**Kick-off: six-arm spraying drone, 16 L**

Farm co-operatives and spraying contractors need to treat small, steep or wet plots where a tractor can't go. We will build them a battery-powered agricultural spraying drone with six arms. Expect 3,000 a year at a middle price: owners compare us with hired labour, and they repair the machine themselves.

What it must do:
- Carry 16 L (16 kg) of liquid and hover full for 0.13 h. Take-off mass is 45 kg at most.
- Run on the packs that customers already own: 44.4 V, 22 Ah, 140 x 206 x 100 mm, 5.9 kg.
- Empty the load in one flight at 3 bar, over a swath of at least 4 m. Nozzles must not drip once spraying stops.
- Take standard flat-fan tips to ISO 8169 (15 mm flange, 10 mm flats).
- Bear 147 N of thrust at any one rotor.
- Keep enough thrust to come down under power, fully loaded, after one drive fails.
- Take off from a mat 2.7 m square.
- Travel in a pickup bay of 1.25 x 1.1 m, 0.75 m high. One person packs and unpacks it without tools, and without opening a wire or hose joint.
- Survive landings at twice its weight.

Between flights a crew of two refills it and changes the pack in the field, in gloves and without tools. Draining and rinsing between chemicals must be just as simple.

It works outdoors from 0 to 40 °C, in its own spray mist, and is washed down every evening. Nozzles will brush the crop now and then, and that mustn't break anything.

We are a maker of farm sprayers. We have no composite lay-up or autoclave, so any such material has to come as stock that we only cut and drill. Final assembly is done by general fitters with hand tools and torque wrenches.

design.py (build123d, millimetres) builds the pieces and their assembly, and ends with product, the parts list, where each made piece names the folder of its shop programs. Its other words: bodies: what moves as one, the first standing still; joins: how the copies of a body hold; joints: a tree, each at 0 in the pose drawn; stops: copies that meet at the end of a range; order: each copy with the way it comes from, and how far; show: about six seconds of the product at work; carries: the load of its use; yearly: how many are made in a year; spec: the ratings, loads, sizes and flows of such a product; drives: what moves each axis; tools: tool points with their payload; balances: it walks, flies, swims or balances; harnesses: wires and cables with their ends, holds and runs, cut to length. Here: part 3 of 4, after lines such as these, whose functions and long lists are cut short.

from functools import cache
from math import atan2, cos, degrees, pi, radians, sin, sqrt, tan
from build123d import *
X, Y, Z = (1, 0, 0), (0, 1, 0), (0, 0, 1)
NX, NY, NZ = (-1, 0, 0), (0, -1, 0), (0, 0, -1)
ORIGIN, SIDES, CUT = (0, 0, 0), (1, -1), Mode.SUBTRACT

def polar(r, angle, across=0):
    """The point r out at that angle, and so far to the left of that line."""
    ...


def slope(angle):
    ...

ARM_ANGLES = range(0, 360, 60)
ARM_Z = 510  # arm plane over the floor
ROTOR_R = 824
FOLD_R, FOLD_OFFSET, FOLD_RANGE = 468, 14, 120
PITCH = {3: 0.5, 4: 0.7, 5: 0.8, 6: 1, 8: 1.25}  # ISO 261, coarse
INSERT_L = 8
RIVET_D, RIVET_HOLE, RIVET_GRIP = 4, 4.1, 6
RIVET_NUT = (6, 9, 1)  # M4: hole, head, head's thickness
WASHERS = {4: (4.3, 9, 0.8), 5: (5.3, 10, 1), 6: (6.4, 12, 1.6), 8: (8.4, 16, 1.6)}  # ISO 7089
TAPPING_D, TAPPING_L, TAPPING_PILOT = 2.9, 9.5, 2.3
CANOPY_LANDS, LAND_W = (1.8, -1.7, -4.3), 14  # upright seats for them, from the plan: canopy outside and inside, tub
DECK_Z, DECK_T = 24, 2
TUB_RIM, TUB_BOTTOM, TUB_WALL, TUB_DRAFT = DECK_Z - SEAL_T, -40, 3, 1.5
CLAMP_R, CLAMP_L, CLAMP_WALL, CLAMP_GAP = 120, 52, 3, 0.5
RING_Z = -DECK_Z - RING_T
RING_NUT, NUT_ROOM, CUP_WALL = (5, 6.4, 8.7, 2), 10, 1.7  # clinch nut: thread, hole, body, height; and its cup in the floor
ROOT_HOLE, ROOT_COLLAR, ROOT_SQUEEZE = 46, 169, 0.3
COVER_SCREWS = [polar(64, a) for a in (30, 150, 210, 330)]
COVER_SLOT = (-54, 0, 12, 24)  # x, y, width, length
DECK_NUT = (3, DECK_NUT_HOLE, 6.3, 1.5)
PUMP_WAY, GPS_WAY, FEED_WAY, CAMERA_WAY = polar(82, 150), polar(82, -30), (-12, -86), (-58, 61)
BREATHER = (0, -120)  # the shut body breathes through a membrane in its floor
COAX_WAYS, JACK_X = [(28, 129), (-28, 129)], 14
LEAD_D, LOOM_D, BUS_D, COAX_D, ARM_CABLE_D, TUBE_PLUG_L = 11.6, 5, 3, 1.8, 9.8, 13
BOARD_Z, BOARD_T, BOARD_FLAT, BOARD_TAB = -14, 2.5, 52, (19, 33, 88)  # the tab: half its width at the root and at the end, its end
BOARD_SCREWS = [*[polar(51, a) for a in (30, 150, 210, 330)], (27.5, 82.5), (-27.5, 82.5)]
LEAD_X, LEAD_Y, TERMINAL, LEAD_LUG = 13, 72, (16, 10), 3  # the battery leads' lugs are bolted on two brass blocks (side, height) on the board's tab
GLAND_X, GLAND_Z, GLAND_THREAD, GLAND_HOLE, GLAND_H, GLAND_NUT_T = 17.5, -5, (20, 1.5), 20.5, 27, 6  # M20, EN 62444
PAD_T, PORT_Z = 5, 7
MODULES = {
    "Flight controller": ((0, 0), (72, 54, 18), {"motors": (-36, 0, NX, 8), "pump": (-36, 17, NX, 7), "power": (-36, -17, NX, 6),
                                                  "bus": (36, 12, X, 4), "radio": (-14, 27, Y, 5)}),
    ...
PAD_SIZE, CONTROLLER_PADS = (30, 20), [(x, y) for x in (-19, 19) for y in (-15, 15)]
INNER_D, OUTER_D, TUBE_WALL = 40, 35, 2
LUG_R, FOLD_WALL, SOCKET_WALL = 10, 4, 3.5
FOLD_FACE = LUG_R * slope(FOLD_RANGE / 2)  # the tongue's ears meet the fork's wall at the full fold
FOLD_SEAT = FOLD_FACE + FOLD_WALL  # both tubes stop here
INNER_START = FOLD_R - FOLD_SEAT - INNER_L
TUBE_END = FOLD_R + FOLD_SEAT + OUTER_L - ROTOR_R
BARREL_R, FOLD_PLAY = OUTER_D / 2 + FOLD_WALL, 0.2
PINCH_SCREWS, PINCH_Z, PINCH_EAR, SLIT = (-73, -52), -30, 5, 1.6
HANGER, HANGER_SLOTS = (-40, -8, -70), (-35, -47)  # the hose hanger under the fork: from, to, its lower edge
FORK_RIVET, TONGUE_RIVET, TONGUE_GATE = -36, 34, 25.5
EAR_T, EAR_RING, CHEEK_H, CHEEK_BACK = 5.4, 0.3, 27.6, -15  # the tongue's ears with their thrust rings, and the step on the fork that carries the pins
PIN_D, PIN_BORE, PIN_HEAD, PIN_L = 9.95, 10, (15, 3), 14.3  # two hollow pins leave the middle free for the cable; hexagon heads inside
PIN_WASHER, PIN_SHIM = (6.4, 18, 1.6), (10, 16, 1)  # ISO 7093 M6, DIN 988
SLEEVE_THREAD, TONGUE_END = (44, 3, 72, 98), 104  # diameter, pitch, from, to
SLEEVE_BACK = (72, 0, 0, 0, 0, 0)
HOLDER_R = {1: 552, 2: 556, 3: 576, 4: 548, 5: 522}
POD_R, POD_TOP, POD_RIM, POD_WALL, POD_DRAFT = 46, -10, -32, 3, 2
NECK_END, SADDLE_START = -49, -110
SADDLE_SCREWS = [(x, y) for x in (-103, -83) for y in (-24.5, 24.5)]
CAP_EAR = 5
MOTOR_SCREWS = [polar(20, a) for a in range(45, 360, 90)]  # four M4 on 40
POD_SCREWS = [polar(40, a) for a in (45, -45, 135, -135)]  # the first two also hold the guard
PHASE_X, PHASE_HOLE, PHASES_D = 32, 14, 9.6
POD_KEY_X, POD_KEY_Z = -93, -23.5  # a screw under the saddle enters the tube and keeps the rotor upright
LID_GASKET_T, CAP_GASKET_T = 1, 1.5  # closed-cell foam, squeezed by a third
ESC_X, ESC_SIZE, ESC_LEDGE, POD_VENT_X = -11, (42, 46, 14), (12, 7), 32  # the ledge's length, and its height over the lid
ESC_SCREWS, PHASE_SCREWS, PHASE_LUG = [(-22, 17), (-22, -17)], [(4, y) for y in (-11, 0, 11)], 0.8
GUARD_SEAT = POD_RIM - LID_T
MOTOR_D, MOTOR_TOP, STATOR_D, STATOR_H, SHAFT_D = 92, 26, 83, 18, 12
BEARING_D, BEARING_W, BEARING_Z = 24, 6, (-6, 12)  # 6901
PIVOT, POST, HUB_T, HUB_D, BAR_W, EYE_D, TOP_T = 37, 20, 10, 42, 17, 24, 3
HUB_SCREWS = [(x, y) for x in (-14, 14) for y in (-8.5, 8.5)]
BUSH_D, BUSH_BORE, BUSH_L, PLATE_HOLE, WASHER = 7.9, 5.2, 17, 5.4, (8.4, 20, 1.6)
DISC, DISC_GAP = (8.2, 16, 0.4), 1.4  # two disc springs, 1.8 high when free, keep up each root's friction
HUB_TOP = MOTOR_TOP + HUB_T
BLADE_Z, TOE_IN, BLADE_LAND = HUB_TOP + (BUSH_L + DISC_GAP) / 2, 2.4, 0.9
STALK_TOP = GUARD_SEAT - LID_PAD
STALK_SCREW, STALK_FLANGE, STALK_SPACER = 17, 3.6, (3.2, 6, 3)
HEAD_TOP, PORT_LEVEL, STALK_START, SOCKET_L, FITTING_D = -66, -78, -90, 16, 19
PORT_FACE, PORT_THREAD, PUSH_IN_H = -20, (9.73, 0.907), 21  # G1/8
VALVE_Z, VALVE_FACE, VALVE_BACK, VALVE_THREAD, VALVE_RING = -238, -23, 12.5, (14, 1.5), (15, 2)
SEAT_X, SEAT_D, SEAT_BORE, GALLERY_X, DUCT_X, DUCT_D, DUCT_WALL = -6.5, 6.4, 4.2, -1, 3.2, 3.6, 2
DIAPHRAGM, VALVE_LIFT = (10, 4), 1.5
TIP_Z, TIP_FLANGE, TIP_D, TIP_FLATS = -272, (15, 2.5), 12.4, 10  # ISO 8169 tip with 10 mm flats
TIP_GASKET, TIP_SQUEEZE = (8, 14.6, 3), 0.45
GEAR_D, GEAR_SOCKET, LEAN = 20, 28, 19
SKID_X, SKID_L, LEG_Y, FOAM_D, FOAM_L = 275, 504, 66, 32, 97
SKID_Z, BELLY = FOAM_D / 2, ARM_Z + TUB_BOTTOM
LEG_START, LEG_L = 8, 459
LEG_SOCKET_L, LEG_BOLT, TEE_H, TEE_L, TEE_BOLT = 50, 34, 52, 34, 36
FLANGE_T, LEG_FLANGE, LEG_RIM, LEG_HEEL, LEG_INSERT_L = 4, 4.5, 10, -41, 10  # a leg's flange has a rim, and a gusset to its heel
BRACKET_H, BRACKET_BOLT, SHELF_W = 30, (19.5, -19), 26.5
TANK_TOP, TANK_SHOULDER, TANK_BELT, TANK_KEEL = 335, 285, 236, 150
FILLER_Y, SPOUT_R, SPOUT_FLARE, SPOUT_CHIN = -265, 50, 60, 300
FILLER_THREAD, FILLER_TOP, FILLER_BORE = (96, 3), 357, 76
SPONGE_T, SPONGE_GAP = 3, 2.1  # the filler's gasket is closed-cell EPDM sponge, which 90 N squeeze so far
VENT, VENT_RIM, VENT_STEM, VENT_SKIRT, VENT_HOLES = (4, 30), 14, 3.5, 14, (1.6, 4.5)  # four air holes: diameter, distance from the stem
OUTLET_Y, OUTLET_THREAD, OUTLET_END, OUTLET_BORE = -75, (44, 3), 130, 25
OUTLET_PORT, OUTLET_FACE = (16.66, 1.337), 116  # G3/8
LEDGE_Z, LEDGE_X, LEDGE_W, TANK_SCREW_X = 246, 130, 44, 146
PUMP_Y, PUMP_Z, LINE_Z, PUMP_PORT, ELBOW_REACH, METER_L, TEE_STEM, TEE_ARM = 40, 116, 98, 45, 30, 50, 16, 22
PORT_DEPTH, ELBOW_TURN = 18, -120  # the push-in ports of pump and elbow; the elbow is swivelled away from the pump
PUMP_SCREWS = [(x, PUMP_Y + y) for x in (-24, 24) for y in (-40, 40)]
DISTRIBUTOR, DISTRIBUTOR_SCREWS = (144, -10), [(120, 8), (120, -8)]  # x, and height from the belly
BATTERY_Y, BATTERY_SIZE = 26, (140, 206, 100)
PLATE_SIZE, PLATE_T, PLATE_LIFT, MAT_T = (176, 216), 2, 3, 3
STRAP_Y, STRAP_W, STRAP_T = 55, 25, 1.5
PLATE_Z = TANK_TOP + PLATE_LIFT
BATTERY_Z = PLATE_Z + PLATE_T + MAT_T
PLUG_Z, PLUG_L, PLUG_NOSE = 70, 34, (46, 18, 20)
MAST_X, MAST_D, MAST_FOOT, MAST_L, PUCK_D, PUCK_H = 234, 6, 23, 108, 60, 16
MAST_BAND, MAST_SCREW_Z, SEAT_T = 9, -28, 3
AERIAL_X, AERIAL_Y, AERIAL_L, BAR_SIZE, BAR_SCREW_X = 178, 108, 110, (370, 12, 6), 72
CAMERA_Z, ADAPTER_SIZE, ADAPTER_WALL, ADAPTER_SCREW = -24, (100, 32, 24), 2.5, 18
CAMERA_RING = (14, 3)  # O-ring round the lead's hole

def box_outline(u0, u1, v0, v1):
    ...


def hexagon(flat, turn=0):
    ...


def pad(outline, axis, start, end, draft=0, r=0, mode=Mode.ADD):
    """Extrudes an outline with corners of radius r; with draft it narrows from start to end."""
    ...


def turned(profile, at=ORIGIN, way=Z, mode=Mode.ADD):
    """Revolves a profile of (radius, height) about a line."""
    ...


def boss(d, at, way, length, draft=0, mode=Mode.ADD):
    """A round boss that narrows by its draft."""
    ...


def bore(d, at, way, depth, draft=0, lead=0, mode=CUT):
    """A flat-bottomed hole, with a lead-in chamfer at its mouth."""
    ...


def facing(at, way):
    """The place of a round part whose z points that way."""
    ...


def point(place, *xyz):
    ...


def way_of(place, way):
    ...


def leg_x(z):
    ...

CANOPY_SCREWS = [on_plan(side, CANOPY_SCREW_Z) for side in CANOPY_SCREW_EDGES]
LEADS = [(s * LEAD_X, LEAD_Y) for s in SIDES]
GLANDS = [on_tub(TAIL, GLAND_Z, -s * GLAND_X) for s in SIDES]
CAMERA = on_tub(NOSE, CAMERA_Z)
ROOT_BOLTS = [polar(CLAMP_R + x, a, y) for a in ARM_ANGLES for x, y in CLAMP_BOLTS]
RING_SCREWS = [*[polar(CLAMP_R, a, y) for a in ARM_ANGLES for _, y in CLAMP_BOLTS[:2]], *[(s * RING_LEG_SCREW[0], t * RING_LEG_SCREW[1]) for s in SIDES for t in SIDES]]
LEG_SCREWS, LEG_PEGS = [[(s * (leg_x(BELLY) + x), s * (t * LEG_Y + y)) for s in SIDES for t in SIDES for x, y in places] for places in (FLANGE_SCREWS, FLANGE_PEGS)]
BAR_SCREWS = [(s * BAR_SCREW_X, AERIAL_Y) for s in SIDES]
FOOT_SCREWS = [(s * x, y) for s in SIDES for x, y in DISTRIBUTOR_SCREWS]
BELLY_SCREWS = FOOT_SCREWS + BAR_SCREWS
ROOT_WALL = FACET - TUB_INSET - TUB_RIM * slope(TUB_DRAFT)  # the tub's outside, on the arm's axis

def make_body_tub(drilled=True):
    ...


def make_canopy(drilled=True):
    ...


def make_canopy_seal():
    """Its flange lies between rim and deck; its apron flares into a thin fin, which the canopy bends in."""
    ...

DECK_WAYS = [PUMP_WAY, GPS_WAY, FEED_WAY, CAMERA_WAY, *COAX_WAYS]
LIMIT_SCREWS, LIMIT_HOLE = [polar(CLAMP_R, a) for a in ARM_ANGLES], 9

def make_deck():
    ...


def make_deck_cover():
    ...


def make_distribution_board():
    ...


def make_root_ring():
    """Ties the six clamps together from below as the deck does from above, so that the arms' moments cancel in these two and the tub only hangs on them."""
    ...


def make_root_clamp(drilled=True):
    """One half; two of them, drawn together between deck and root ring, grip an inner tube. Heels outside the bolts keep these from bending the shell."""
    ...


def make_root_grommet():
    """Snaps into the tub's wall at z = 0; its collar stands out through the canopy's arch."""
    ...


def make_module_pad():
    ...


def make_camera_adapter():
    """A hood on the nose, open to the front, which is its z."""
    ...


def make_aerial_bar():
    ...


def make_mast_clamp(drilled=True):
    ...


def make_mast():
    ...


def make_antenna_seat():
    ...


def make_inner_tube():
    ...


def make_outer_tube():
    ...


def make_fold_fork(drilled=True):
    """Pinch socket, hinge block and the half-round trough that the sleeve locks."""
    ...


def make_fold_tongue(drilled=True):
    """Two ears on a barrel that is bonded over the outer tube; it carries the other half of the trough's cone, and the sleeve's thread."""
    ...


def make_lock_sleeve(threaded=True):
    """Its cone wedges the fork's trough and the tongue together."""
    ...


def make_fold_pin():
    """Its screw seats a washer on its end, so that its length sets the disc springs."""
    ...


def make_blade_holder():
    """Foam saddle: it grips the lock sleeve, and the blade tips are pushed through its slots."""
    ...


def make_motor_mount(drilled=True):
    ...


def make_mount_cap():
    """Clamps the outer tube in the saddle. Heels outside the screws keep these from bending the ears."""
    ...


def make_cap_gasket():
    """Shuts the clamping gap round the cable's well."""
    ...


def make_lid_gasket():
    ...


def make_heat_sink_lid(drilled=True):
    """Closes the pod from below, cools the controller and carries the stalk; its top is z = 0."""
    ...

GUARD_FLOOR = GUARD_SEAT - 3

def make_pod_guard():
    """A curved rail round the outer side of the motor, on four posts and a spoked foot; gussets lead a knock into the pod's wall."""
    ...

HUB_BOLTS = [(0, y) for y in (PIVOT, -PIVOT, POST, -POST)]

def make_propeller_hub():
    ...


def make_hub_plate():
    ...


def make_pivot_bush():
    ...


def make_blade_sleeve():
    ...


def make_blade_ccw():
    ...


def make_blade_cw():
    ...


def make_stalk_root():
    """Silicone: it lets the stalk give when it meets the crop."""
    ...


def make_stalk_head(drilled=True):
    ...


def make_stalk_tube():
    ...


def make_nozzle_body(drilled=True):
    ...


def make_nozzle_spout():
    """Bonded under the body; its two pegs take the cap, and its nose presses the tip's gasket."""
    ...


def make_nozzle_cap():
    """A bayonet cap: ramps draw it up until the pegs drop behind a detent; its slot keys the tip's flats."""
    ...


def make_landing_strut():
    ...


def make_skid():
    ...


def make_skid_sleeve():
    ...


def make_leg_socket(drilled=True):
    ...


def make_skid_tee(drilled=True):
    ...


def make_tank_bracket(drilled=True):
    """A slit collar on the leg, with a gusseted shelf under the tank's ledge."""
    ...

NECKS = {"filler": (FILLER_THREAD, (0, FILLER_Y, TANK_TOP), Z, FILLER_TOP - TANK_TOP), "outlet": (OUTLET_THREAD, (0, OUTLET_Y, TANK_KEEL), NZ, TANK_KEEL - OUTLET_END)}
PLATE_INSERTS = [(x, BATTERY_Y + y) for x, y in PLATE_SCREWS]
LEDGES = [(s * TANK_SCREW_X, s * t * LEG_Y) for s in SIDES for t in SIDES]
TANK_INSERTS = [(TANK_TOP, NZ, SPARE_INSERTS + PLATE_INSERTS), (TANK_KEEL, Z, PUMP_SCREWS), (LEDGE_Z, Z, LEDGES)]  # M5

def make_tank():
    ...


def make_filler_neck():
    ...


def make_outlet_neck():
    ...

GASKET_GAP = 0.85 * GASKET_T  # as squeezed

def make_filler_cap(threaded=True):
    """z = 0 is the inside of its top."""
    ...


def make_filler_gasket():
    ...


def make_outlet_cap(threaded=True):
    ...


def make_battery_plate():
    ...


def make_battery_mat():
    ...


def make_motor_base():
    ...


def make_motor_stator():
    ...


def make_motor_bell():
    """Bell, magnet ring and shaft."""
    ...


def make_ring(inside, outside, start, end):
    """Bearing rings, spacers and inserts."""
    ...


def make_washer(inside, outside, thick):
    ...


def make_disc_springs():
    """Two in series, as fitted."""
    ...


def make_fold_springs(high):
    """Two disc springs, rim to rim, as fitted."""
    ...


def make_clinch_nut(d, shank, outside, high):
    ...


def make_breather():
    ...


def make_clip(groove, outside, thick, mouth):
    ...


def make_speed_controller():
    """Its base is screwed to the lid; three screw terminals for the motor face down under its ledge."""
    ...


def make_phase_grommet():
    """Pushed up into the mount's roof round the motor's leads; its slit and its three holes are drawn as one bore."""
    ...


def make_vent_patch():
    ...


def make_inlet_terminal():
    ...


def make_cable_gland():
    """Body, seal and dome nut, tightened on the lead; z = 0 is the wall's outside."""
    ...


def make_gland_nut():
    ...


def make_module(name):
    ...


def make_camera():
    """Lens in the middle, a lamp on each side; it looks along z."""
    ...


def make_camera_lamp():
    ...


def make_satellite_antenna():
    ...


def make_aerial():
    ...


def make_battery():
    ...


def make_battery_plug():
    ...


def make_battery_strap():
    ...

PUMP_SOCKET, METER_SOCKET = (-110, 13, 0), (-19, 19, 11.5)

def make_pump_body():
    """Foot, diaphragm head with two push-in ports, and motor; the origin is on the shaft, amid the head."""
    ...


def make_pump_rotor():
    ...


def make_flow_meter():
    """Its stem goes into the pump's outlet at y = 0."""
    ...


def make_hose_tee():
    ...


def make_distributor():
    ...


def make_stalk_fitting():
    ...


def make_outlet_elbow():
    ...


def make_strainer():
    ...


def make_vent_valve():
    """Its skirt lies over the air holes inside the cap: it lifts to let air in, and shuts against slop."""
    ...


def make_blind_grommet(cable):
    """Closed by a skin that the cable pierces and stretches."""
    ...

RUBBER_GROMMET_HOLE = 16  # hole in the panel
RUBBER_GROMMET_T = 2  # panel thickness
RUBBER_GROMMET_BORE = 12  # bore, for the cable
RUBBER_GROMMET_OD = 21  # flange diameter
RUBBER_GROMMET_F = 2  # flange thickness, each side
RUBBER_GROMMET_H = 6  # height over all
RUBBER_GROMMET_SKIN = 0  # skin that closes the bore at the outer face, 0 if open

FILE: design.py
def make_rubber_grommet_grommet():
    with BuildPart() as grommet:
        with Locations((0, 0, RUBBER_GROMMET_F / 2), (0, 0, -RUBBER_GROMMET_T - RUBBER_GROMMET_F / 2)):
            Cylinder(RUBBER_GROMMET_OD / 2, RUBBER_GROMMET_F)
        fillet(grommet.edges(), 0.4 * RUBBER_GROMMET_F)
        with Locations((0, 0, -RUBBER_GROMMET_T / 2)):
            Cylinder(RUBBER_GROMMET_HOLE / 2, RUBBER_GROMMET_T)  # the groove that the panel sits in
        with Locations((0, 0, RUBBER_GROMMET_F - RUBBER_GROMMET_SKIN)):
            Cylinder(RUBBER_GROMMET_BORE / 2, RUBBER_GROMMET_H - RUBBER_GROMMET_SKIN, align=(Align.CENTER, Align.CENTER, Align.MAX), mode=Mode.SUBTRACT)
        rims = grommet.edges().filter_by(GeomType.CIRCLE).filter_by(lambda e: abs(e.radius - RUBBER_GROMMET_BORE / 2) < 0.01).sort_by(Axis.Z)
        fillet(rims[:1] if RUBBER_GROMMET_SKIN else rims, 0.2 * RUBBER_GROMMET_F)
    return grommet.part


def make_tube_plug():
    """Closes an inner tube round its cable, since the fold is open to the spray; its slit is left out."""
    r, eye = INNER_D / 2 - TUBE_WALL + ROOT_SQUEEZE, ARM_CABLE_D / 2 - 0.2
    with BuildPart() as plug:
        turned([(r - 2, -1.5), (r + 1.2, -1.5), (r + 1.2, 0), (r, 0), (r, TUBE_PLUG_L - 1), (r - 1, TUBE_PLUG_L), (eye, TUBE_PLUG_L),
                (eye, TUBE_PLUG_L - 2), (r - 2, TUBE_PLUG_L - 2)], way=X)
    return plug.part


def make_pod_plug():
    """Closes an outer tube at the pod in the same way, flush with its end."""
    r, eye = OUTER_D / 2 - TUBE_WALL + ROOT_SQUEEZE, ARM_CABLE_D / 2 - 0.2
    with BuildPart() as plug:
        turned([(r - 2, 0), (r, 0), (r, TUBE_PLUG_L - 1), (r - 1, TUBE_PLUG_L), (eye, TUBE_PLUG_L), (eye, TUBE_PLUG_L - 2), (r - 2, TUBE_PLUG_L - 2)], way=NX)
    return plug.part


def make_o_ring(inside, cord):
    with BuildPart() as seal:
        Torus((inside + cord) / 2, cord / 2)
    return seal.part


def make_rivet_nut(grip):
    """M4, with a closed end, as set."""
    r, head, high, back = RIVET_NUT[0] / 2, RIVET_NUT[1] / 2, RIVET_NUT[2], -grip
    with BuildPart() as nut:
        turned([(2.35, high), (head, high), (head, 0), (r, 0), (r, back), (4, back), (4, back - 1.2), (r, back - 1.2), (r, back - 10), (0, back - 10),
                (0, back - 9), (2, back - 9), (2, back - 1.2), (2.35, back - 1.2)])
    return nut.part


def make_skid_plug():
    r = GEAR_D / 2 - TUBE_WALL
    with BuildPart() as plug:
        turned([(0, 0), (r - 2.5, 0), (r - 2.5, -11), (r - 0.5, -11), (r + 0.25, -10), (r + 0.25, 0), (GEAR_D / 2, 0), (GEAR_D / 2, 2), (GEAR_D / 2 - 1, 3), (0, 3)])
    return plug.part


def make_screw(standard, d, length):
    """ISO 4762 cap head, ISO 7380 button head or a tapping screw's pan head."""
    with BuildPart() as screw:
        if standard == "ISO4762":
            r, high, key = {3: 2.75, 4: 3.5, 5: 4.25}[d], d, {3: 2.5, 4: 3, 5: 4}[d]
            head = [(r, 0.9 * high), (r - 0.1 * high, high)]
        elif standard == "ISO7380":
            r, high, key = (0.95 if d < 6 else 0.875) * d, 0.55 * d, {3: 2, 4: 2.5, 5: 3, 6: 4, 8: 5}[d]
            head = [(r, 0.15 * high), (0.9 * r, 0.4 * high), (0.68 * r, 0.76 * high), (0.42 * r, high)]
        else:
            r, high, key = 0.95 * d, 0.83 * d, 2
            head = [(r, 0.58 * high), (0.65 * r, high)]
        tip = [(0.1 * d, -length), (d / 2, 0.8 * d - length)] if standard == "TAPPING" else [(0.38 * d, -length), (d / 2, 0.12 * d - length)]
        turned([(0, -length), *tip, (d / 2, 0), (r, 0), *head, (0, high)])
        pad(hexagon(key / 2), "z", high, 0.45 * high, mode=CUT)
    return screw.part


def make_lock_nut():
    """ISO 10511 M4."""
    with BuildPart() as nut:
        pad(hexagon(3.5), "z", 0, 3.2)
        boss(6.6, (0, 0, 3.2), Z, 1.8, 15)
        bore(4, ORIGIN, Z, 5)
    return nut.part


def make_blind_rivet():
    r, back = RIVET_D / 2, -RIVET_GRIP - 0.25
    with BuildPart() as rivet:
        turned([(0, back - 4), (2.15, back - 4), (2.9, back - 1.2), (r, back), (r, 0), (4.2, 0), (4.2, 0.6), (2.7, 1.4), (1.2, 1.7), (1.2, 0.5), (0, 0.5)])
    return rivet.part


def make_drip_valve():
    """The cartridge screws in along x, and seals on the body's face at any angle; its spring is not drawn."""
    r, ring_r, floor = VALVE_THREAD[0] / 2, VALVE_RING[0] / 2, SEAT_X - VALVE_FACE - DIAPHRAGM[1] - VALVE_LIFT
    nose = SEAT_X - VALVE_FACE - VALVE_LIFT
    with BuildPart() as valve:
        turned([(0, -16), (9, -16), (11.5, -13), (11.5, 0), (r, 0), (r, 8.5), (6.1, 9.4), (6.1, nose), (0, nose)], way=X)
        add([boss(4, (-12, *polar(11, a)), X, 10, mode=Mode.PRIVATE) for a in range(0, 360, 45)])
        turned(box_outline(ring_r - 0.1, ring_r + 2.6, -0.75 * VALVE_RING[1], 0), way=X, mode=CUT)
        bore(DIAPHRAGM[0], (floor, 0, 0), X, VALVE_LIFT + 1.5)
        bore(DIAPHRAGM[0] - 2, (floor, 0, 0), X, nose - floor)
    return valve.part


def make_drip_diaphragm():
    """The cartridge's moving part, drawn a little into the seat at x = 0."""
    r, back = DIAPHRAGM[0] / 2, -DIAPHRAGM[1]
    with BuildPart() as diaphragm:
        turned([(0, back), (r, back), (r, back + 1.5), (r - 1.1, back + 1.5), (r - 1.1, 0.3), (0, 0.3)], way=X)
    return diaphragm.part


def make_fan_tip():
    d, thick = TIP_FLANGE
    with BuildPart() as tip:
        turned([(3, 0), (d / 2, 0), (d / 2, -thick), (TIP_D / 2, -thick), (TIP_D / 2, -10), (3, -13), (0.6, -13), (0.6, -10), (3, -8)])
        for s in SIDES:
            pad(box_outline(-d, d, s * TIP_FLATS / 2, s * d), "z", -thick, -13, mode=CUT)
        pad([(-1.2, -13), (1.2, -13), (0, -11)], "x", -6, 6, mode=CUT)
    return tip.part


# ---------------------------------------------------------------- where the copies stand

def spots(frames, places, z, way=Z):
    return [frame * facing((x, y, z), way) for frame in frames for x, y in places]


def each(frames, *places):
    return [frame * place for frame in frames for place in places]


FLOOR, BODY = [Location()], [Pos(0, 0, ARM_Z)]
ARMS = each(BODY, *[Rot(0, 0, a) for a in ARM_ANGLES])
FOLDS, PODS = each(ARMS, Pos(FOLD_R, 0, 0)), each(ARMS, Pos(ROTOR_R, 0, 0))
HALVES = [Location(), Rot(0, 0, 180)]  # right and left
BLADES = [Pos(0, s * PIVOT, BLADE_Z) * Rot(0, 0, 180 + s * TOE_IN) for s in SIDES]
PIN_SEAT = CHEEK_H - (FOLD_OFFSET - PIN_WASHER[1] / 2) * slope(0.6)

PIN_GRIP = PIN_SEAT - BARREL_R + EAR_T - (FOLD_FACE - PIN_SHIM[1] / 2) * slope(0.5) + PIN_SHIM[2]  # cheek, ear and shim
PINS = each(FOLDS, Pos(0, FOLD_OFFSET, PIN_SEAT), Pos(0, FOLD_OFFSET, -PIN_SEAT) * Rot(0, 180, 0))
SKIDS = each(HALVES, Pos(SKID_X, 0, SKID_Z) * Rot(0, -LEAN, 0) * Rot(0, 0, 90))
MAST = each(BODY, Pos(MAST_X, 0, 0))
NOSE_AT = each(BODY, CAMERA)
DECK_TOP = DECK_Z + DECK_T
MODULE_AT = {name: (*at, ARM_Z + DECK_TOP + PAD_T + DECK_T * (at == (0, 0))) for name, (at, _, _) in MODULES.items()}
PADS = [(name, Pos(x + u, y + v, z - PAD_T)) for name, (x, y, z) in MODULE_AT.items() for u, v in (CONTROLLER_PADS if name == "Flight controller" else [(0, 0)])]
CANOPY_SEATS = each(BODY, *CANOPY_SCREWS)
CANOPY_GRIP = WASHERS[6][2] + TUB_WALL + 0.26  # spacer, wall and land
CAP_Z = FILLER_TOP + SPONGE_GAP
NOZZLES = [Pos(pod.position) for pod in PODS]  # square to the flight path
TERMINAL_TOP = BOARD_Z + BOARD_T + TERMINAL[1]
PUCK_Z = MAST_FOOT + MAST_L + SEAT_T
PLUG_AT = (0, BATTERY_Y + BATTERY_SIZE[1] / 2, BATTERY_Z + PLUG_Z)
ELBOW = Pos(0, OUTLET_Y, 0) * Rot(0, 0, ELBOW_TURN)
METER_Y = PUMP_Y + PUMP_PORT
TEE_Y = METER_Y + METER_L + TEE_STEM
EAR_FACE = PINCH_EAR + 0.1 + (BRACKET_BOLT[1] + 4) * slope(0.6)


def legs(z):
    """The four legs' frames at a height."""
    return each(HALVES, *[Pos(leg_x(z), s * LEG_Y, z) * Rot(0, -LEAN, 0) for s in SIDES])


def cross_bolts(s):
    return [*each(legs(BELLY), facing((s * (GEAR_SOCKET / 2 - 0.02), 0, -LEG_BOLT), (s, 0, 0))),
            *each(legs(SKID_Z), facing((s * GEAR_SOCKET / 2, 0, TEE_BOLT), (s, 0, 0)))]


def pinch_bolts(s):
    way = (0, s, 0)
    return [*each(FOLDS, *[facing((x, s * PINCH_EAR, PINCH_Z), way) for x in PINCH_SCREWS]),
            *[leg * facing((BRACKET_BOLT[0], -s * t * EAR_FACE, BRACKET_BOLT[1]), (0, -s * t, 0)) for leg, t in zip(legs(LEDGE_Z), 2 * SIDES)],
            *each(MAST, facing((0, s * PINCH_EAR, MAST_SCREW_Z), way))]


def tank_seats():
    return spots(FLOOR, LEDGES, LEDGE_Z - FLANGE_T, NZ) + spots(FLOOR, PUMP_SCREWS, TANK_KEEL - FLANGE_T, NZ) + spots(FLOOR, PLATE_INSERTS, PLATE_Z + PLATE_T)


def stalk_seats(below):
    return spots(PODS, [(0, s * STALK_SCREW) for s in SIDES], STALK_TOP - below, NZ)


def copies(piece, places):
    return [place * piece for place in places]


if __name__ == "__main__":
    assembly = Compound(children=[
        *copies(make_body_tub(), BODY),  # Body tub
        *copies(make_canopy(), BODY),  # Canopy
        *copies(make_canopy_seal(), BODY),  # Canopy seal
        *copies(make_screw("ISO7380", 4, 16), each(CANOPY_SEATS, Pos(0, 0, CANOPY_LANDS[0]))),  # Canopy screw
        *copies(make_washer(*WASHERS[6]), each(CANOPY_SEATS, Pos(0, 0, CANOPY_LANDS[2]))),  # Canopy spacer
        *copies(make_rivet_nut(CANOPY_GRIP), each(CANOPY_SEATS, Pos(0, 0, CANOPY_LANDS[1] - RIVET_NUT[2]))),  # Canopy rivet nut
        *copies(make_ring(4, 5, -INSERT_L, 0), spots(BODY, RING_SCREWS, RING_Z) + spots(BODY, BELLY_SCREWS, TUB_BOTTOM, NZ)),  # Tub insert
        *copies(make_ring(5, 6, -LEG_INSERT_L, 0), spots(BODY, LEG_SCREWS, TUB_BOTTOM, NZ)),  # Leg insert
        *copies(make_cable_gland(), each(BODY, *GLANDS)),  # Cable gland
        *copies(make_gland_nut(), spots(each(BODY, *GLANDS), [(0, 0)], -TUB_WALL, NZ)),  # Gland nut
        *copies(make_blind_grommet(LOOM_D), spots(BODY, [PUMP_WAY], TUB_BOTTOM, NZ)),  # Loom grommet
        *copies(make_blind_grommet(BUS_D), spots(BODY, [GPS_WAY], TUB_BOTTOM, NZ)),  # Bus grommet
        *copies(make_blind_grommet(COAX_D), spots(BODY, COAX_WAYS, TUB_BOTTOM, NZ)),  # Coax grommet
        *copies(make_rubber_grommet_grommet(), spots(BODY, DECK_WAYS, DECK_TOP)),  # Deck grommet
        *copies(make_tube_plug(), each(ARMS, Pos(INNER_START, 0, 0))),  # Tube plug
        *copies(make_breather(), spots(BODY, [BREATHER], TUB_BOTTOM, NZ)),  # Breather
        *copies(make_distribution_board(), each(BODY, Pos(0, 0, BOARD_Z))),  # Distribution board
        *copies(make_screw("TAPPING", TAPPING_D, TAPPING_L), spots(BODY, BOARD_SCREWS, BOARD_Z + BOARD_T)),  # Board screw
        *copies(make_inlet_terminal(), spots(BODY, LEADS, BOARD_Z + BOARD_T)),  # Inlet terminal
        *copies(make_washer(*WASHERS[8]), spots(BODY, LEADS, TERMINAL_TOP + LEAD_LUG)),  # Inlet washer
        *copies(make_screw("ISO7380", 8, 12), spots(BODY, LEADS, TERMINAL_TOP + LEAD_LUG + WASHERS[8][2])),  # Inlet screw
        *copies(make_root_ring(), each(BODY, Pos(0, 0, RING_Z))),  # Root ring
        *copies(make_clinch_nut(*RING_NUT), spots(BODY, ROOT_BOLTS, RING_Z, NZ)),  # Root nut
        *copies(make_screw("ISO7380", 4, 10), spots(BODY, RING_SCREWS, -DECK_Z)),  # Ring screw
        *copies(make_root_clamp(), each(ARMS, Pos(CLAMP_R, 0, 0) * Rot(180, 0, 0), Pos(CLAMP_R, 0, 0))),  # Root clamp
        *copies(make_washer(*WASHERS[5]), spots(BODY, ROOT_BOLTS, DECK_TOP)),  # Root washer
        *copies(make_screw("ISO4762", 5, 60), spots(BODY, ROOT_BOLTS, DECK_TOP + WASHERS[5][2])),  # Root bolt
        *copies(make_screw("ISO7380", 4, 6), spots(BODY, LIMIT_SCREWS, DECK_Z)),  # Limit screw
        *copies(make_root_grommet(), each(ARMS, facing((ROOT_WALL, 0, 0), X))),  # Root grommet
        *copies(make_deck(), each(BODY, Pos(0, 0, DECK_Z))),  # Deck
        *copies(make_clinch_nut(*DECK_NUT), spots(BODY, COVER_SCREWS, DECK_Z, NZ)),  # Deck nut
        *copies(make_deck_cover(), each(BODY, Pos(0, 0, DECK_TOP))),  # Deck cover
        *copies(make_screw("ISO7380", 3, 6), spots(BODY, COVER_SCREWS, DECK_TOP + DECK_T)),  # Cover screw
        *copies(make_module_pad(), [place for _, place in PADS] + each(PODS, Pos(ESC_X, 0, POD_RIM + ESC_SIZE[2]))),  # Module pad
        Pos(MODULE_AT["Flight controller"]) * make_module("Flight controller"),  # Flight controller-1
        Pos(MODULE_AT["Power module"]) * make_module("Power module"),  # Power module-1
        Pos(MODULE_AT["Bus hub"]) * make_module("Bus hub"),  # Bus hub-1
        Pos(MODULE_AT["Radio"]) * make_module("Radio"),  # Radio-1
        *copies(make_camera_adapter(), NOSE_AT),  # Camera adapter
        *copies(make_camera(), NOSE_AT),  # Camera
        *copies(make_camera_lamp(), spots(NOSE_AT, [(34, 0), (-34, 0)], ADAPTER_SIZE[2] + 1)),  # Camera lamp
        *copies(make_screw("ISO7380", 4, 35), spots(NOSE_AT, [(s * ADAPTER_SCREW, 0) for s in SIDES], ADAPTER_SIZE[2] + 1)),  # Camera screw
        *copies(make_rivet_nut(TUB_WALL), spots(NOSE_AT, [(s * ADAPTER_SCREW, 0) for s in SIDES], 0)),  # Nose rivet nut
        *copies(make_o_ring(*CAMERA_RING), each(NOSE_AT, Pos(0, 0, ADAPTER_WALL / 2))),  # Nose O-ring
        *copies(make_aerial_bar(), [Pos(0, AERIAL_Y, BELLY)]),  # Aerial bar
        *copies(make_aerial(), [Pos(s * AERIAL_X, AERIAL_Y, BELLY - BAR_SIZE[2]) for s in SIDES]),  # Aerial
        *copies(make_screw("ISO7380", 4, 12), [Pos(s * AERIAL_X, AERIAL_Y, BELLY) for s in SIDES]),  # Aerial screw
        *copies(make_screw("ISO4762", 4, 12), spots(FLOOR, FOOT_SCREWS, BELLY - FLANGE_T - WASHERS[4][2], NZ)),  # Belly screw
        *copies(make_washer(*WASHERS[4]), spots(FLOOR, FOOT_SCREWS, BELLY - FLANGE_T, NZ)),  # Belly washer
        *copies(make_screw("ISO4762", 4, 14), spots(FLOOR, BAR_SCREWS, BELLY - BAR_SIZE[2], NZ)),  # Bar screw
        *copies(make_mast_clamp(), MAST),  # Mast clamp
        *copies(make_mast(), each(MAST, Pos(0, 0, MAST_FOOT))),  # Mast
        *copies(make_antenna_seat(), each(MAST, Pos(0, 0, PUCK_Z - SEAT_T))),  # Antenna seat
        *copies(make_satellite_antenna(), each(MAST, Pos(0, 0, PUCK_Z))),  # Satellite antenna
        *copies(make_inner_tube(), each(ARMS, Pos(INNER_START, 0, 0))),  # Inner tube
        *copies(make_fold_fork(), FOLDS),  # Fold fork
        *copies(make_screw("ISO4762", 4, 16), pinch_bolts(-1)),  # Pinch screw
        *copies(make_lock_nut(), pinch_bolts(1) + cross_bolts(-1)),  # Lock nut
        *copies(make_blind_rivet(), spots(FOLDS, [(FORK_RIVET, INNER_D / 2 + FOLD_WALL), (TONGUE_RIVET, BARREL_R)], 0, Y)),  # Blind rivet
        *copies(make_blind_rivet(), spots(legs(SKID_Z), [(GEAR_SOCKET / 2, 0)], 0, X)),  # Blind rivet
        *copies(make_fold_pin(), spots(PINS, [(0, 0)], -PIN_L, NZ)),  # Fold pin
        *copies(make_fold_springs(PIN_L - PIN_GRIP), each(PINS, Pos(0, 0, -PIN_L))),  # Fold spring pair
        *copies(make_washer(*PIN_SHIM), each(PINS, Pos(0, 0, -PIN_GRIP))),  # Pin shim
        *copies(make_washer(*PIN_WASHER), PINS),  # Pin washer
        *copies(make_screw("ISO7380", 6, 12), each(PINS, Pos(0, 0, PIN_WASHER[2]))),  # Pin screw
        *copies(make_fold_tongue(), FOLDS),  # Fold tongue
        *copies(make_lock_sleeve(), [fold * Pos(back, 0, 0) for fold, back in zip(FOLDS, SLEEVE_BACK)]),  # Lock sleeve
        *copies(make_outer_tube(), each(FOLDS, Pos(FOLD_SEAT, 0, 0))),  # Outer tube
        *copies(make_motor_mount(), PODS),  # Motor mount
        *copies(make_mount_cap(), PODS),  # Mount cap
        *copies(make_screw("ISO7380", 4, 8), spots(PODS, [(POD_KEY_X, 0)], POD_KEY_Z, NZ)),  # Pod limit screw
        *copies(make_pod_plug(), each(PODS, Pos(TUBE_END, 0, 0))),  # Pod plug
        *copies(make_cap_gasket(), each(PODS, Pos(0, 0, -CLAMP_GAP))),  # Cap gasket
        *copies(make_lid_gasket(), each(PODS, Pos(0, 0, POD_RIM - LID_GASKET_T))),  # Lid gasket
        *copies(make_phase_grommet(), each(PODS, Pos(PHASE_X, 0, POD_TOP - POD_WALL))),  # Phase grommet
        *copies(make_vent_patch(), each(PODS, Pos(POD_VENT_X, 0, POD_RIM))),  # Pod vent
        *copies(make_screw("ISO4762", 4, 14), spots(PODS, SADDLE_SCREWS, CAP_EAR)),  # Saddle screw
        *copies(make_speed_controller(), each(PODS, Pos(ESC_X, 0, POD_RIM))),  # Speed controller
        *copies(make_screw("ISO7380", 4, 6), spots(PODS, PHASE_SCREWS, POD_RIM + ESC_LEDGE[1] - PHASE_LUG, NZ)),  # Phase screw
        *copies(make_screw("ISO7380", 3, 8), spots(PODS, ESC_SCREWS, GUARD_SEAT, NZ)),  # Controller screw
        *copies(make_heat_sink_lid(), each(PODS, Pos(0, 0, POD_RIM))),  # Heat sink lid
        *copies(make_screw("ISO4762", 3, 8), spots(PODS, POD_SCREWS[2:], GUARD_SEAT, NZ)),  # Lid screw
        *copies(make_pod_guard(), PODS),  # Pod guard
        *copies(make_screw("ISO4762", 3, 12), spots(PODS, POD_SCREWS[:2], GUARD_FLOOR, NZ)),  # Guard screw
        *copies(make_motor_base(), PODS),  # Motor base
        *copies(make_motor_stator(), PODS),  # Motor stator
        *copies(make_motor_bell(), PODS),  # Motor bell
        *copies(make_ring(15.9, BEARING_D, 0, BEARING_W), each(PODS, *[Pos(0, 0, z) for z in BEARING_Z])),  # Motor bearing outer ring
        *copies(make_ring(SHAFT_D, 15.8, 0, BEARING_W), each(PODS, *[Pos(0, 0, z) for z in BEARING_Z])),  # Motor bearing inner ring
        *copies(make_clip(SHAFT_D - 0.5, 15, 1, 2), each(PODS, Pos(0, 0, BEARING_Z[0] - 1))),  # Motor snap ring
        *copies(make_screw("ISO7380", 4, 10), spots(PODS, MOTOR_SCREWS, POD_TOP - POD_WALL, NZ)),  # Motor screw
        *copies(make_propeller_hub(), each(PODS, Pos(0, 0, MOTOR_TOP))),  # Propeller hub
        *copies(make_screw("ISO4762", 3, 16), spots(PODS, HUB_SCREWS, HUB_TOP)),  # Hub screw
        *copies(make_pivot_bush(), spots(PODS, HUB_BOLTS, HUB_TOP)),  # Pivot bush
        *copies(make_washer(*WASHER), each(spots(PODS, HUB_BOLTS[:2], HUB_TOP), Pos(0, 0, DISC_GAP), Pos(0, 0, BUSH_L - WASHER[2]))),  # Friction washer
        *copies(make_disc_springs(), spots(PODS, HUB_BOLTS[:2], HUB_TOP)),  # Disc spring pair
        *copies(make_blade_ccw(), each(PODS[0::2], *BLADES)),  # Propeller blade CCW
        *copies(make_blade_cw(), each(PODS[1::2], *BLADES)),  # Propeller blade CW
        *copies(make_blade_sleeve(), each(PODS, *BLADES)),  # Blade sleeve
        *copies(make_hub_plate(), each(PODS, Pos(0, 0, HUB_TOP + BUSH_L))),  # Hub plate
        *copies(make_screw("ISO7380", 5, 30), spots(PODS, HUB_BOLTS[:2], HUB_TOP + BUSH_L + TOP_T)),  # Pivot bolt
        *copies(make_washer(*WASHERS[5]), spots(PODS, HUB_BOLTS[2:], HUB_TOP + BUSH_L + TOP_T)),  # Hub washer
        *copies(make_screw("ISO7380", 5, 30), spots(PODS, HUB_BOLTS[2:], HUB_TOP + BUSH_L + TOP_T + WASHERS[5][2])),  # Hub bolt
        *copies(make_blade_holder(), [ARMS[k] * Pos(r, 0, 0) for k, r in HOLDER_R.items()]),  # Blade holder
        *copies(make_stalk_root(), PODS),  # Stalk root
        *copies(make_screw("ISO7380", 3, 8), stalk_seats(STALK_SPACER[2] + 0.8)),  # Stalk screw
        *copies(make_washer(*STALK_SPACER), stalk_seats(0)),  # Stalk spacer
        *copies(make_washer(3.2, 9, 0.8), stalk_seats(STALK_SPACER[2])),  # Stalk washer
        *copies(make_stalk_head(), PODS),  # Stalk head
        *copies(make_stalk_fitting(), spots(PODS, [(PORT_FACE, 0)], PORT_LEVEL, NX)),  # Stalk fitting
        *copies(make_stalk_tube(), each(PODS, Pos(0, 0, STALK_START) * Rot(0, 90, 0))),  # Stalk tube
        *copies(make_nozzle_body(), PODS),  # Nozzle body
        *copies(make_drip_valve(), each(PODS, Pos(VALVE_FACE, 0, VALVE_Z))),  # Drip valve
        *copies(make_drip_diaphragm(), each(PODS, Pos(SEAT_X, 0, VALVE_Z))),  # Drip diaphragm
        *copies(make_o_ring(*VALVE_RING), spots(PODS, [(VALVE_FACE - 0.375 * VALVE_RING[1], 0)], VALVE_Z, X)),  # Valve O-ring
        *copies(make_nozzle_spout(), NOZZLES),  # Nozzle spout
        *copies(make_washer(*TIP_GASKET), each(NOZZLES, Pos(0, 0, TIP_Z))),  # Tip gasket
        *copies(make_fan_tip(), each(NOZZLES, Pos(0, 0, TIP_Z))),  # Fan tip
        *copies(make_nozzle_cap(), NOZZLES),  # Nozzle cap
        *copies(make_leg_socket(), legs(BELLY)),  # Leg socket
        *copies(make_washer(*WASHERS[5]), spots(FLOOR, LEG_SCREWS, BELLY - LEG_FLANGE, NZ)),  # Leg washer
        *copies(make_screw("ISO4762", 5, 16), spots(FLOOR, LEG_SCREWS, BELLY - LEG_FLANGE - WASHERS[5][2], NZ)),  # Leg screw
        *copies(make_landing_strut(), each(legs(BELLY), Pos(0, 0, -LEG_START) * Rot(0, 90, 0))),  # Landing strut
        *copies(make_skid_tee(), legs(SKID_Z)),  # Skid tee
        *copies(make_screw("ISO4762", 4, 35), cross_bolts(1)),  # Cross bolt
        *copies(make_skid(), each(SKIDS, Pos(-SKID_L / 2, 0, 0))),  # Skid
        *copies(make_skid_sleeve(), each(SKIDS, *[Pos(k * (SKID_L - FOAM_L) / 2 - FOAM_L / 2, 0, 0) for k in (0, 1, -1)])),  # Skid sleeve
        *copies(make_skid_plug(), each(SKIDS, *[facing((s * SKID_L / 2, 0, 0), (s, 0, 0)) for s in SIDES])),  # Skid plug
        *copies(make_tank_bracket(), legs(LEDGE_Z)),  # Tank bracket
        *copies(make_tank(), FLOOR),  # Tank
        facing(*NECKS["filler"][1:3]) * make_filler_neck(),  # Filler neck-1
        facing(*NECKS["outlet"][1:3]) * make_outlet_neck(),  # Outlet neck-1
        *copies(make_ring(5, 6, -INSERT_L, 0), [p for z, way, places in TANK_INSERTS for p in spots(FLOOR, places, z, -Vector(way))]),  # Tank insert
        *copies(make_washer(*WASHERS[5]), tank_seats()),  # Tank washer
        *copies(make_screw("ISO4762", 5, 12), each(tank_seats(), Pos(0, 0, WASHERS[5][2]))),  # Tank screw
        Pos(0, FILLER_Y, CAP_Z) * make_filler_cap(),  # Filler cap-1
        Pos(0, FILLER_Y, CAP_Z - SPONGE_T) * make_filler_gasket(),  # Filler gasket-1
        Pos(VENT[0], FILLER_Y + VENT[1], CAP_Z) * make_vent_valve(),  # Vent valve-1
        Pos(0, OUTLET_Y, OUTLET_END - GASKET_GAP) * make_strainer(),  # Strainer-1
        Pos(0, OUTLET_Y, 0) * make_outlet_cap(),  # Outlet cap-1
        ELBOW * Pos(0, 0, OUTLET_FACE) * make_outlet_elbow(),  # Outlet elbow-1
        Pos(0, PUMP_Y, PUMP_Z) * make_pump_body(),  # Pump body-1
        Pos(0, PUMP_Y, PUMP_Z) * make_pump_rotor(),  # Pump rotor-1
        Pos(0, METER_Y, LINE_Z) * make_flow_meter(),  # Flow meter-1
        Pos(0, TEE_Y, LINE_Z) * make_hose_tee(),  # Hose tee-1
        *copies(make_distributor(), each(HALVES, Pos(DISTRIBUTOR[0], 0, BELLY + DISTRIBUTOR[1]))),  # Distributor
        *copies(make_ring(5.3, 12, 0, PLATE_LIFT), spots(FLOOR, PLATE_INSERTS, TANK_TOP)),  # Plate spacer
        Pos(0, BATTERY_Y, PLATE_Z) * make_battery_plate(),  # Battery plate-1
        Pos(0, BATTERY_Y, PLATE_Z + PLATE_T) * make_battery_mat(),  # Battery mat-1
        Pos(0, BATTERY_Y, BATTERY_Z) * make_battery(),  # Battery-1
        *copies(make_battery_strap(), [Pos(0, BATTERY_Y + s * STRAP_Y, 0) for s in SIDES]),  # Battery strap
        Pos(PLUG_AT) * make_battery_plug(),  # Battery plug-1
    ])


# ---------------------------------------------------------------- wiring and hoses
# VBAT 44.4 V from the battery: 104 A in the hover with a full tank, 203 A with all motors at their rated torque, 380 A for seconds at 4500 rpm.
#   Plug, leads, inlet terminals and board bear the rated current without end, and the peak for seconds. Pulling the battery plug cuts all drives.
#   J11 to J16 feed the six speed controllers (17, 33.5 and 63 A each); each drives its motor through three phase leads (35 A rms at rated torque).
#   J4, fused at 5 A, feeds the pump (1.4 A); J5, fused at 5 A, the power module.
# +5 V, 3 A from the power module: flight controller, bus hub, satellite antenna, flow meter.
# +12 V, 2 A from the power module: radio, camera and lamps.
# Throttles run from the flight controller through J3 and J21 to J26 to opto-isolated inputs; pump speed and flow pulses use its pump port.

VOLTS, ARM_AMPS, PHASE_AMPS, PUMP_AMPS, FEED_AMPS = 44.4, 33.5, 35, 1.4, 1
MAIN_AMPS = len(ARMS) * ARM_AMPS + PUMP_AMPS + FEED_AMPS


def body(x, y, z):
    return (x, y, ARM_Z + z)


def on_board(ref, **more):
    return {"board": "Distribution board-1", "ref": ref, **more}


def end_on(copy, by, at, out, **more):
    return {"on": copy, "by": by, "at": tuple(at), "out": out, **more}


def port(module, name):
    x, y, way, pins = MODULES[module][2][name]
    return end_on(f"{module}-1", f"JST GH {pins}", Vector(MODULE_AT[module]) + (x, y, PORT_Z), way, row=(-way[1], way[0], 0), keyed="label")


def tie(copy, at, along):
    return {"tie": copy, "at": at, "along": along}


def through(copy, at, along):
    return {"by": copy, "at": at, "along": along}


def in_floor(copy, way, along):
    return through(copy, body(*way, TUB_BOTTOM + TUB_WALL / 2), along)


def harness(name, after, a, b, run, holds=None, cover=None, **conductors):
    via = ["a", *run, "b"]
    return {"name": name, "after": after, "ends": {"a": a, "b": b}, "holds": holds or {}, "runs": [{"via": via, "cover": cover} if cover else via], **conductors}


def wires(size, *rows):
    """Pin to pin, from rows of net, colour and amps."""
    return [[net, f"a.{k}", f"b.{k}", f"{size} {colour} silicone", amps] for k, (net, colour, amps) in enumerate(rows, 1)]


def ready(kind, d, **more):
    return [{"kind": kind, "d": d, "from": "a", "to": "b", **more}]


def arm_wiring(k):
    n, arm, fold, pod = k + 1, ARMS[k], FOLDS[k], PODS[k]
    out, back, left = [way_of(arm, way) for way in (X, NX, Y)]
    esc, rear = f"Speed controller-{n}", ESC_X - ESC_SIZE[0] / 2
    power = {
        "name": f"Arm {n}", "after": f"@whole arm {n}",
        "ends": {"power": on_board(f"J1{n}", keyed="place"), "throttle": on_board(f"J2{n}", keyed="place"),
                 "esc": end_on(esc, "lead", point(pod, rear, 0, POD_RIM + 8), back, row=left)},
        "holds": {"y": through(f"Tube plug-{n}", point(arm, INNER_START + TUBE_PLUG_L - 1, 0, 0), out) | {"after": f"Tube plug-{n}"},
                  "pod": through(f"Pod plug-{n}", point(pod, TUBE_END - TUBE_PLUG_L + 1, 0, 0), out)},
        "runs": [["power", 33, "y"], {"via": ["throttle", 80, point(arm, 62, -16, 6), "y"], "cover": "twisted"},
                 {"via": ["y", 665, point(arm, 230, 0, 9), point(arm, 340, 0, -9), point(fold, 0, 0, 0), point(fold, 140, 0, -6), "pod", 60, "esc"], "cover": "braid"}],
        "wires": [["GND", "power.1", "esc.1", "AWG12 black silicone", ARM_AMPS], ["VBAT", "power.2", "esc.2", "AWG12 red silicone", ARM_AMPS],
                  [f"PWM{n}", "throttle.1", "esc.3", "AWG26 white silicone", 0.01], ["GND", "throttle.2", "esc.4", "AWG26 black silicone", 0.01]]}
    lugs = {str(pin): point(pod, x, y, POD_RIM + ESC_LEDGE[1]) for pin, (x, y) in enumerate(PHASE_SCREWS, 1)}
    phases = harness(f"Phases {n}", f"@controller {n}", end_on(esc, "ring M4", lugs["2"], out, row=NZ, pins=lugs),
                     end_on(f"Motor stator-{n}", "lead", point(pod, PHASE_X, 0, -3), NZ, row=left), [35],
                     wires=wires("AWG12", *[(f"{phase}{n}", colour, PHASE_AMPS) for phase, colour in zip("UVW", ("blue", "yellow", "orange"))]))
    side = 0 if abs(ARM_ANGLES[k] - 180) > 90 else 1
    way = (0, round(out[1]), 0) if k % 3 else out
    mouth = Vector(point(HALVES[side], DISTRIBUTOR[0], 0, BELLY + DISTRIBUTOR[1])) + Vector(way) * TEE_ARM
    under = -(INNER_D + HOSE_D) / 2 - 0.3
    hose = harness(f"Hose {n}", "@deck", end_on(f"Distributor-{side + 1}", "fitting", mouth, way),
                   end_on(f"Stalk fitting-{n}", "fitting", point(pod, PORT_FACE - PUSH_IN_H, 0, PORT_LEVEL), back),
                   [235 if k % 3 else 120, "root", 60, "tube", 103, "hanger", 270, point(fold, 130, 0, -48), "pod", 120],
                   {"root": tie(f"Inner tube-{n}", point(arm, 275, 0, under), out), "tube": tie(f"Inner tube-{n}", point(arm, 335, 0, under), out),
                    "hanger": tie(f"Fold fork-{n}", point(fold, HANGER[0] + 7, 2.3 + HOSE_D / 2, sum(HANGER_SLOTS) / 2), out),
                    "pod": tie(f"Outer tube-{n}", point(pod, SADDLE_START - 25, 0, under + (INNER_D - OUTER_D) / 2), out)},
                   cables=ready("black PU hose 8x5", HOSE_D))
    return [power, phases, hose]

def riser(side):
    s = SIDES[side]
    return harness(f"Riser {side + 1}", "@deck", end_on("Hose tee-1", "fitting", (s * TEE_ARM, TEE_Y, LINE_Z), (s, 0, 0)),
                   end_on(f"Distributor-{side + 1}", "fitting", (s * DISTRIBUTOR[0], 0, BELLY + DISTRIBUTOR[1] - TEE_ARM), NZ),
                   [330, (s * 140, 125, 125), (s * 192, 88, 225), "leg", 190], {"leg": on_rear_leg(side, 290, HOSE_D)}, cables=ready("black PU hose 8x5", HOSE_D))


def on_rear_leg(side, z, d):
    """A tie behind a rear leg."""
    frame, s = legs(z)[3 * side], SIDES[side]
    return tie(f"Landing strut-{3 * side + 1}", point(frame, 0, s * ((GEAR_D + d) / 2 + 0.3), 0), way_of(frame, Z))


def battery_lead(side, net, colour):
    (x, y), gland = LEADS[side], BODY[0] * GLANDS[side]
    plug = end_on("Battery-1", "solder", Vector(PLUG_AT) + (x, PLUG_L, 0), Y, drawn="Battery plug-1")
    return harness(f"Battery lead {colour}", "Board screw-1", end_on(f"Inlet terminal-{side + 1}", "ring M8", body(x, y, TERMINAL_TOP), Y, row=Z), plug,
                   [85, "wall", 145, body(x, 208, -52)], {"wall": through(f"Cable gland-{side + 1}", point(gland, 0, 0, GLAND_H - 9), way_of(gland, Z))},
                   wires=wires("50 mm2", (net, colour, MAIN_AMPS)))


def coax(side):
    s, (x, y) = SIDES[side], COAX_WAYS[side]
    socket_at = Vector(MODULE_AT["Radio"]) + (s * JACK_X, MODULES["Radio"][1][1] / 2, PORT_Z + 3)
    return harness(f"Aerial lead {side + 1}", "Radio-1", end_on("Radio-1", "SMA", socket_at, Y, fitted_in_place=True, keyed="either"),
                   end_on(f"Aerial-{side + 1}", "lead", (s * (AERIAL_X - 6), AERIAL_Y, BELLY - 12), (-s, 0, 0)),
                   [90, body(x - s * 2, y + 3, DECK_Z), "floor", 116, body(x + s * 20, y - 5, TUB_BOTTOM - 13), "bar", 41],
                   {"floor": in_floor(f"Coax grommet-{side + 1}", (x, y), NZ), "bar": tie("Aerial bar-1", (s * 133, AERIAL_Y, BELLY - BAR_SIZE[2] - 1.2), (s, 0, 0))},
                   cables=ready("coax RG178", COAX_D))


HOSE_D, LOOM_Z = 8, DECK_TOP + PAD_T + PORT_Z
SUPPLY = [("+5V", "red", 0.9), ("GND", "black", 0.9)]
BUS = [("+5V", "red", 0.3), ("CANH", "yellow", 0.05), ("CANL", "green", 0.05), ("GND", "black", 0.3)]
HARNESSES = [
    *[h for k in range(len(ARMS)) for h in arm_wiring(k)], riser(0), riser(1), coax(0), coax(1),
    battery_lead(0, "VBAT", "red"), battery_lead(1, "GND", "black"),
    harness("Suction hose", "Pump body-1", end_on("Outlet elbow-1", "fitting", point(ELBOW, 0, ELBOW_REACH - PORT_DEPTH, LINE_Z), way_of(ELBOW, Y)),
            end_on("Pump body-1", "fitting", (0, PUMP_Y - PUMP_PORT + PORT_DEPTH, LINE_Z), NY),
            [380, (96, -121, LINE_Z), (140, -77, LINE_Z), (96, -35, LINE_Z), (40, -46, LINE_Z)],  # a loop, so that it pulls out to drain the tank or clean the strainer
            cables=ready("black PU hose 12x8", 12)),
    harness("Throttles", "Radio-1", on_board("J3", after="@deck"), port("Flight controller", "motors"), [95, body(-30, 4, 16), body(COVER_SLOT[0], 0, DECK_TOP)],
            wires=wires("AWG28", *[(f"PWM{n}", "white", 0.01) for n in range(1, 7)], *[("GND", "black", 0.03)] * 2)),
    harness("Module feed", "Radio-1", on_board("J5", after="@deck", keyed="label"),
            end_on("Power module-1", "lead", Vector(MODULE_AT["Power module"]) + (22, -8, PORT_Z), X, row=Y),
            [150, body(-14, -45, 12), body(*FEED_WAY, DECK_Z), body(-38, -70, LOOM_Z + 4)], wires=wires("AWG20", ("GND", "black", 1), ("FEED", "red", 1))),
    harness("Module supply", "Radio-1", port("Power module", "out"), port("Flight controller", "power"), [45],
            wires=wires("AWG26", *SUPPLY, ("+12V", "orange", 0.9), ("GND", "black", 0.9), ("VSENSE", "white", 0.01))),
    harness("Bus", "Radio-1", port("Flight controller", "bus"), port("Bus hub", "in"), [50], cover="twisted", wires=wires("AWG28", *BUS)),
    harness("Radio link", "Radio-1", port("Flight controller", "radio"), port("Radio", "link"), [50],
            wires=wires("AWG26", ("+12V", "orange", 0.9), ("GND", "black", 0.9), ("SBUS", "white", 0.01), ("TX", "yellow", 0.01), ("RX", "green", 0.01))),
    harness("Camera lead", "Radio-1", end_on("Camera-1", "JST GH 4", point(NOSE_AT[0], 0, 0, ADAPTER_WALL), way_of(CAMERA, NZ), row=X, after="Camera screw-1"),
            port("Radio", "camera"), [340, body(-8, -104, -16), body(-40, -70, -20), body(-72, -20, -24), body(-66, 45, -22), body(*CAMERA_WAY, DECK_Z)],
            cables=ready("4x0.08 video cable", 2.8, amps=0.5)),
    harness("Antenna lead", "Satellite antenna-1", end_on("Satellite antenna-1", "lead", body(MAST_X + 17, 0, PUCK_Z), NZ), port("Bus hub", "gps"),
            [88, "mast", 90, body(MAST_X - 12, -21, 10), "arm", 155, body(168, -26, -42), body(GPS_WAY[0] + 22, GPS_WAY[1], TUB_BOTTOM - 18),
             "floor", 155, body(*GPS_WAY, DECK_Z)],
            {"mast": tie("Mast-1", body(MAST_X, -MAST_D / 2 - 1.8, 52), NZ), "arm": tie("Inner tube-1", body(194, *polar(INNER_D / 2 + 1.8, 205)), NX),
             "floor": in_floor("Bus grommet-1", GPS_WAY, Z)},
            cables=ready("4x0.14 CAN cable", BUS_D, amps=0.3)),
    {"name": "Spray", "after": "Radio-1",
     "ends": {"power": on_board("J4", after="@deck", keyed="label", fitted_in_place=True), "control": port("Flight controller", "pump") | {"fitted_in_place": True},
              "pump": end_on("Pump body-1", "M12 4", Vector(PUMP_SOCKET) + (0, PUMP_Y, PUMP_Z), NX),
              "meter": end_on("Flow meter-1", "M8 3", Vector(METER_SOCKET) + (0, METER_Y, LINE_Z), NX)},
     "holds": {"top": {"at": body(*PUMP_WAY, -16), "along": NZ}, "foot": {"at": (-178, 66, 152), "along": (0.6, 0, -0.8)},
               "floor": in_floor("Loom grommet-1", PUMP_WAY, NZ),
               **{name: tie("Landing strut-4", point(legs(z)[3], 0, GEAR_D / 2 + 3, 0), way_of(legs(z)[3], NZ)) for name, z in (("upper", 395), ("lower", 310))}},
     "runs": [["power", 90, body(-45, 18, 16), "top"], ["control", 90, body(*PUMP_WAY, DECK_Z), "top"],
              {"via": ["top", 23, "floor", 117, "upper", 90, "lower", 172, (-200, 44, 215), "foot"], "cover": "braid"}, ["foot", 54, "pump"], ["foot", 150, "meter"]],
     # Both round plugs are pinned to IEC 60947-5-2: 1 supply, 3 return, 4 signal; the pump's 2 is its signal's ground
     "wires": [["GND", "power.1", "pump.3", "AWG20 black silicone", 1.4], ["PUMP", "power.2", "pump.1", "AWG20 red silicone", 1.4],
               ["SPEED", "control.1", "pump.4", "AWG26 white silicone", 0.01], ["GND", "control.2", "pump.2", "AWG26 black silicone", 0.01],
               ["+5V", "control.3", "meter.1", "AWG26 red silicone", 0.02], ["FLOW", "control.4", "meter.4", "AWG26 yellow silicone", 0.01],
               ["GND", "control.5", "meter.3", "AWG26 black silicone", 0.02]]},
]


# ---------------------------------------------------------------- the product

NYLON, CASTING, CARBON = "PA6-GF30", "aluminium A380", "phenolic laminate"
BLACK, CARBON_LOOK, COATED, NATURAL = "#232326 plastic", "#1c1c1f plastic", "#222224 paint", "#e6e8ea plastic"
MOTOR = "brushless outrunner motor 8318, 120 KV, 35 milliohm, 36 slots, 42 poles, 3.4 N m, 3 kW peak, sensorless, with two sealed 6901 ball bearings"
PUMP = "diaphragm pump with brushless motor and driver, 44 V 60 W, 5 L/min, 5 bar, 12 mm push-in ports, M12 socket"
DRIP = "diaphragm anti-drip valve cartridge M14x1.5, PP and EPDM, opens at 0.5 bar, 10 bar"
FPV = "FPV camera with two LED lamps, 12 V 6 W, IP67"


def named(piece, *numbers):
    return [f"{piece}-{n}" for n in numbers]


def batch(piece, k, count, first=0):
    """The copies that belong to the k-th arm, leg or side."""
    return named(piece, *range(first + k * count + 1, first + (k + 1) * count + 1))


def made(folder, material, finish, **more):
    return {"folder": folder, "material": material, "finish": finish, **more}


def unit(name, material, finish, grams, **more):
    return {"bought": name, "material": material, "finish": finish, "grams": grams, **more}


def standard(name, finish="stainless steel"):
    return {"bought": name, "material": "stainless steel 304", "finish": finish}


def thread(size, at, way, length, male=False):
    d, pitch = size[:2] if isinstance(size, tuple) else (size, PITCH[size])
    return {"male": male, "d": d, "pitch": pitch, "from": tuple(at), "to": tuple(Vector(at) + Vector(way) * length)}


def put(names, way=None, travel=40, **more):
    return {"put": [names] if isinstance(names, str) else names, **({"from": way, "travel": travel} if way else {}), **more}


PIECES = {
    "Body tub": made("body_tub", NYLON, BLACK),
    "Canopy": made("canopy", "ASA", "#e8261c plastic"),
    "Canopy seal": made("canopy_seal", "rubber EPDM", "black rubber"),
    "Distribution board": made("distribution_board", "FR4", "green plastic"),
    "Root ring": made("root_ring", "aluminium 5052-H32", "black anodised"),
    "Root clamp": made("root_clamp", CASTING, "aluminium"),
    "Root grommet": made("root_grommet", "rubber EPDM", "black rubber"),
    "Deck": made("deck", CARBON, CARBON_LOOK),
    "Deck cover": made("deck_cover", CARBON, CARBON_LOOK),
    "Module pad": made("module_pad", "foam", "grey foam"),
    "Camera adapter": made("camera_adapter", NYLON, BLACK),
    "Aerial bar": made("aerial_bar", "aluminium 6061-T6", "black anodised"),
    "Mast clamp": made("mast_clamp", NYLON, BLACK),
    "Mast": made("mast", CARBON, CARBON_LOOK),
    "Antenna seat": made("antenna_seat", NYLON, BLACK),
    "Inner tube": made("inner_tube", CARBON, CARBON_LOOK),
    "Outer tube": made("outer_tube", CARBON, CARBON_LOOK),
    "Fold fork": made("fold_fork", NYLON, "#2e2e31 plastic"),
    "Fold tongue": made("fold_tongue", NYLON, "#2e2e31 plastic", threads=[thread(SLEEVE_THREAD, (SLEEVE_THREAD[2], 0, 0), X, SLEEVE_THREAD[3] - SLEEVE_THREAD[2], True)]),
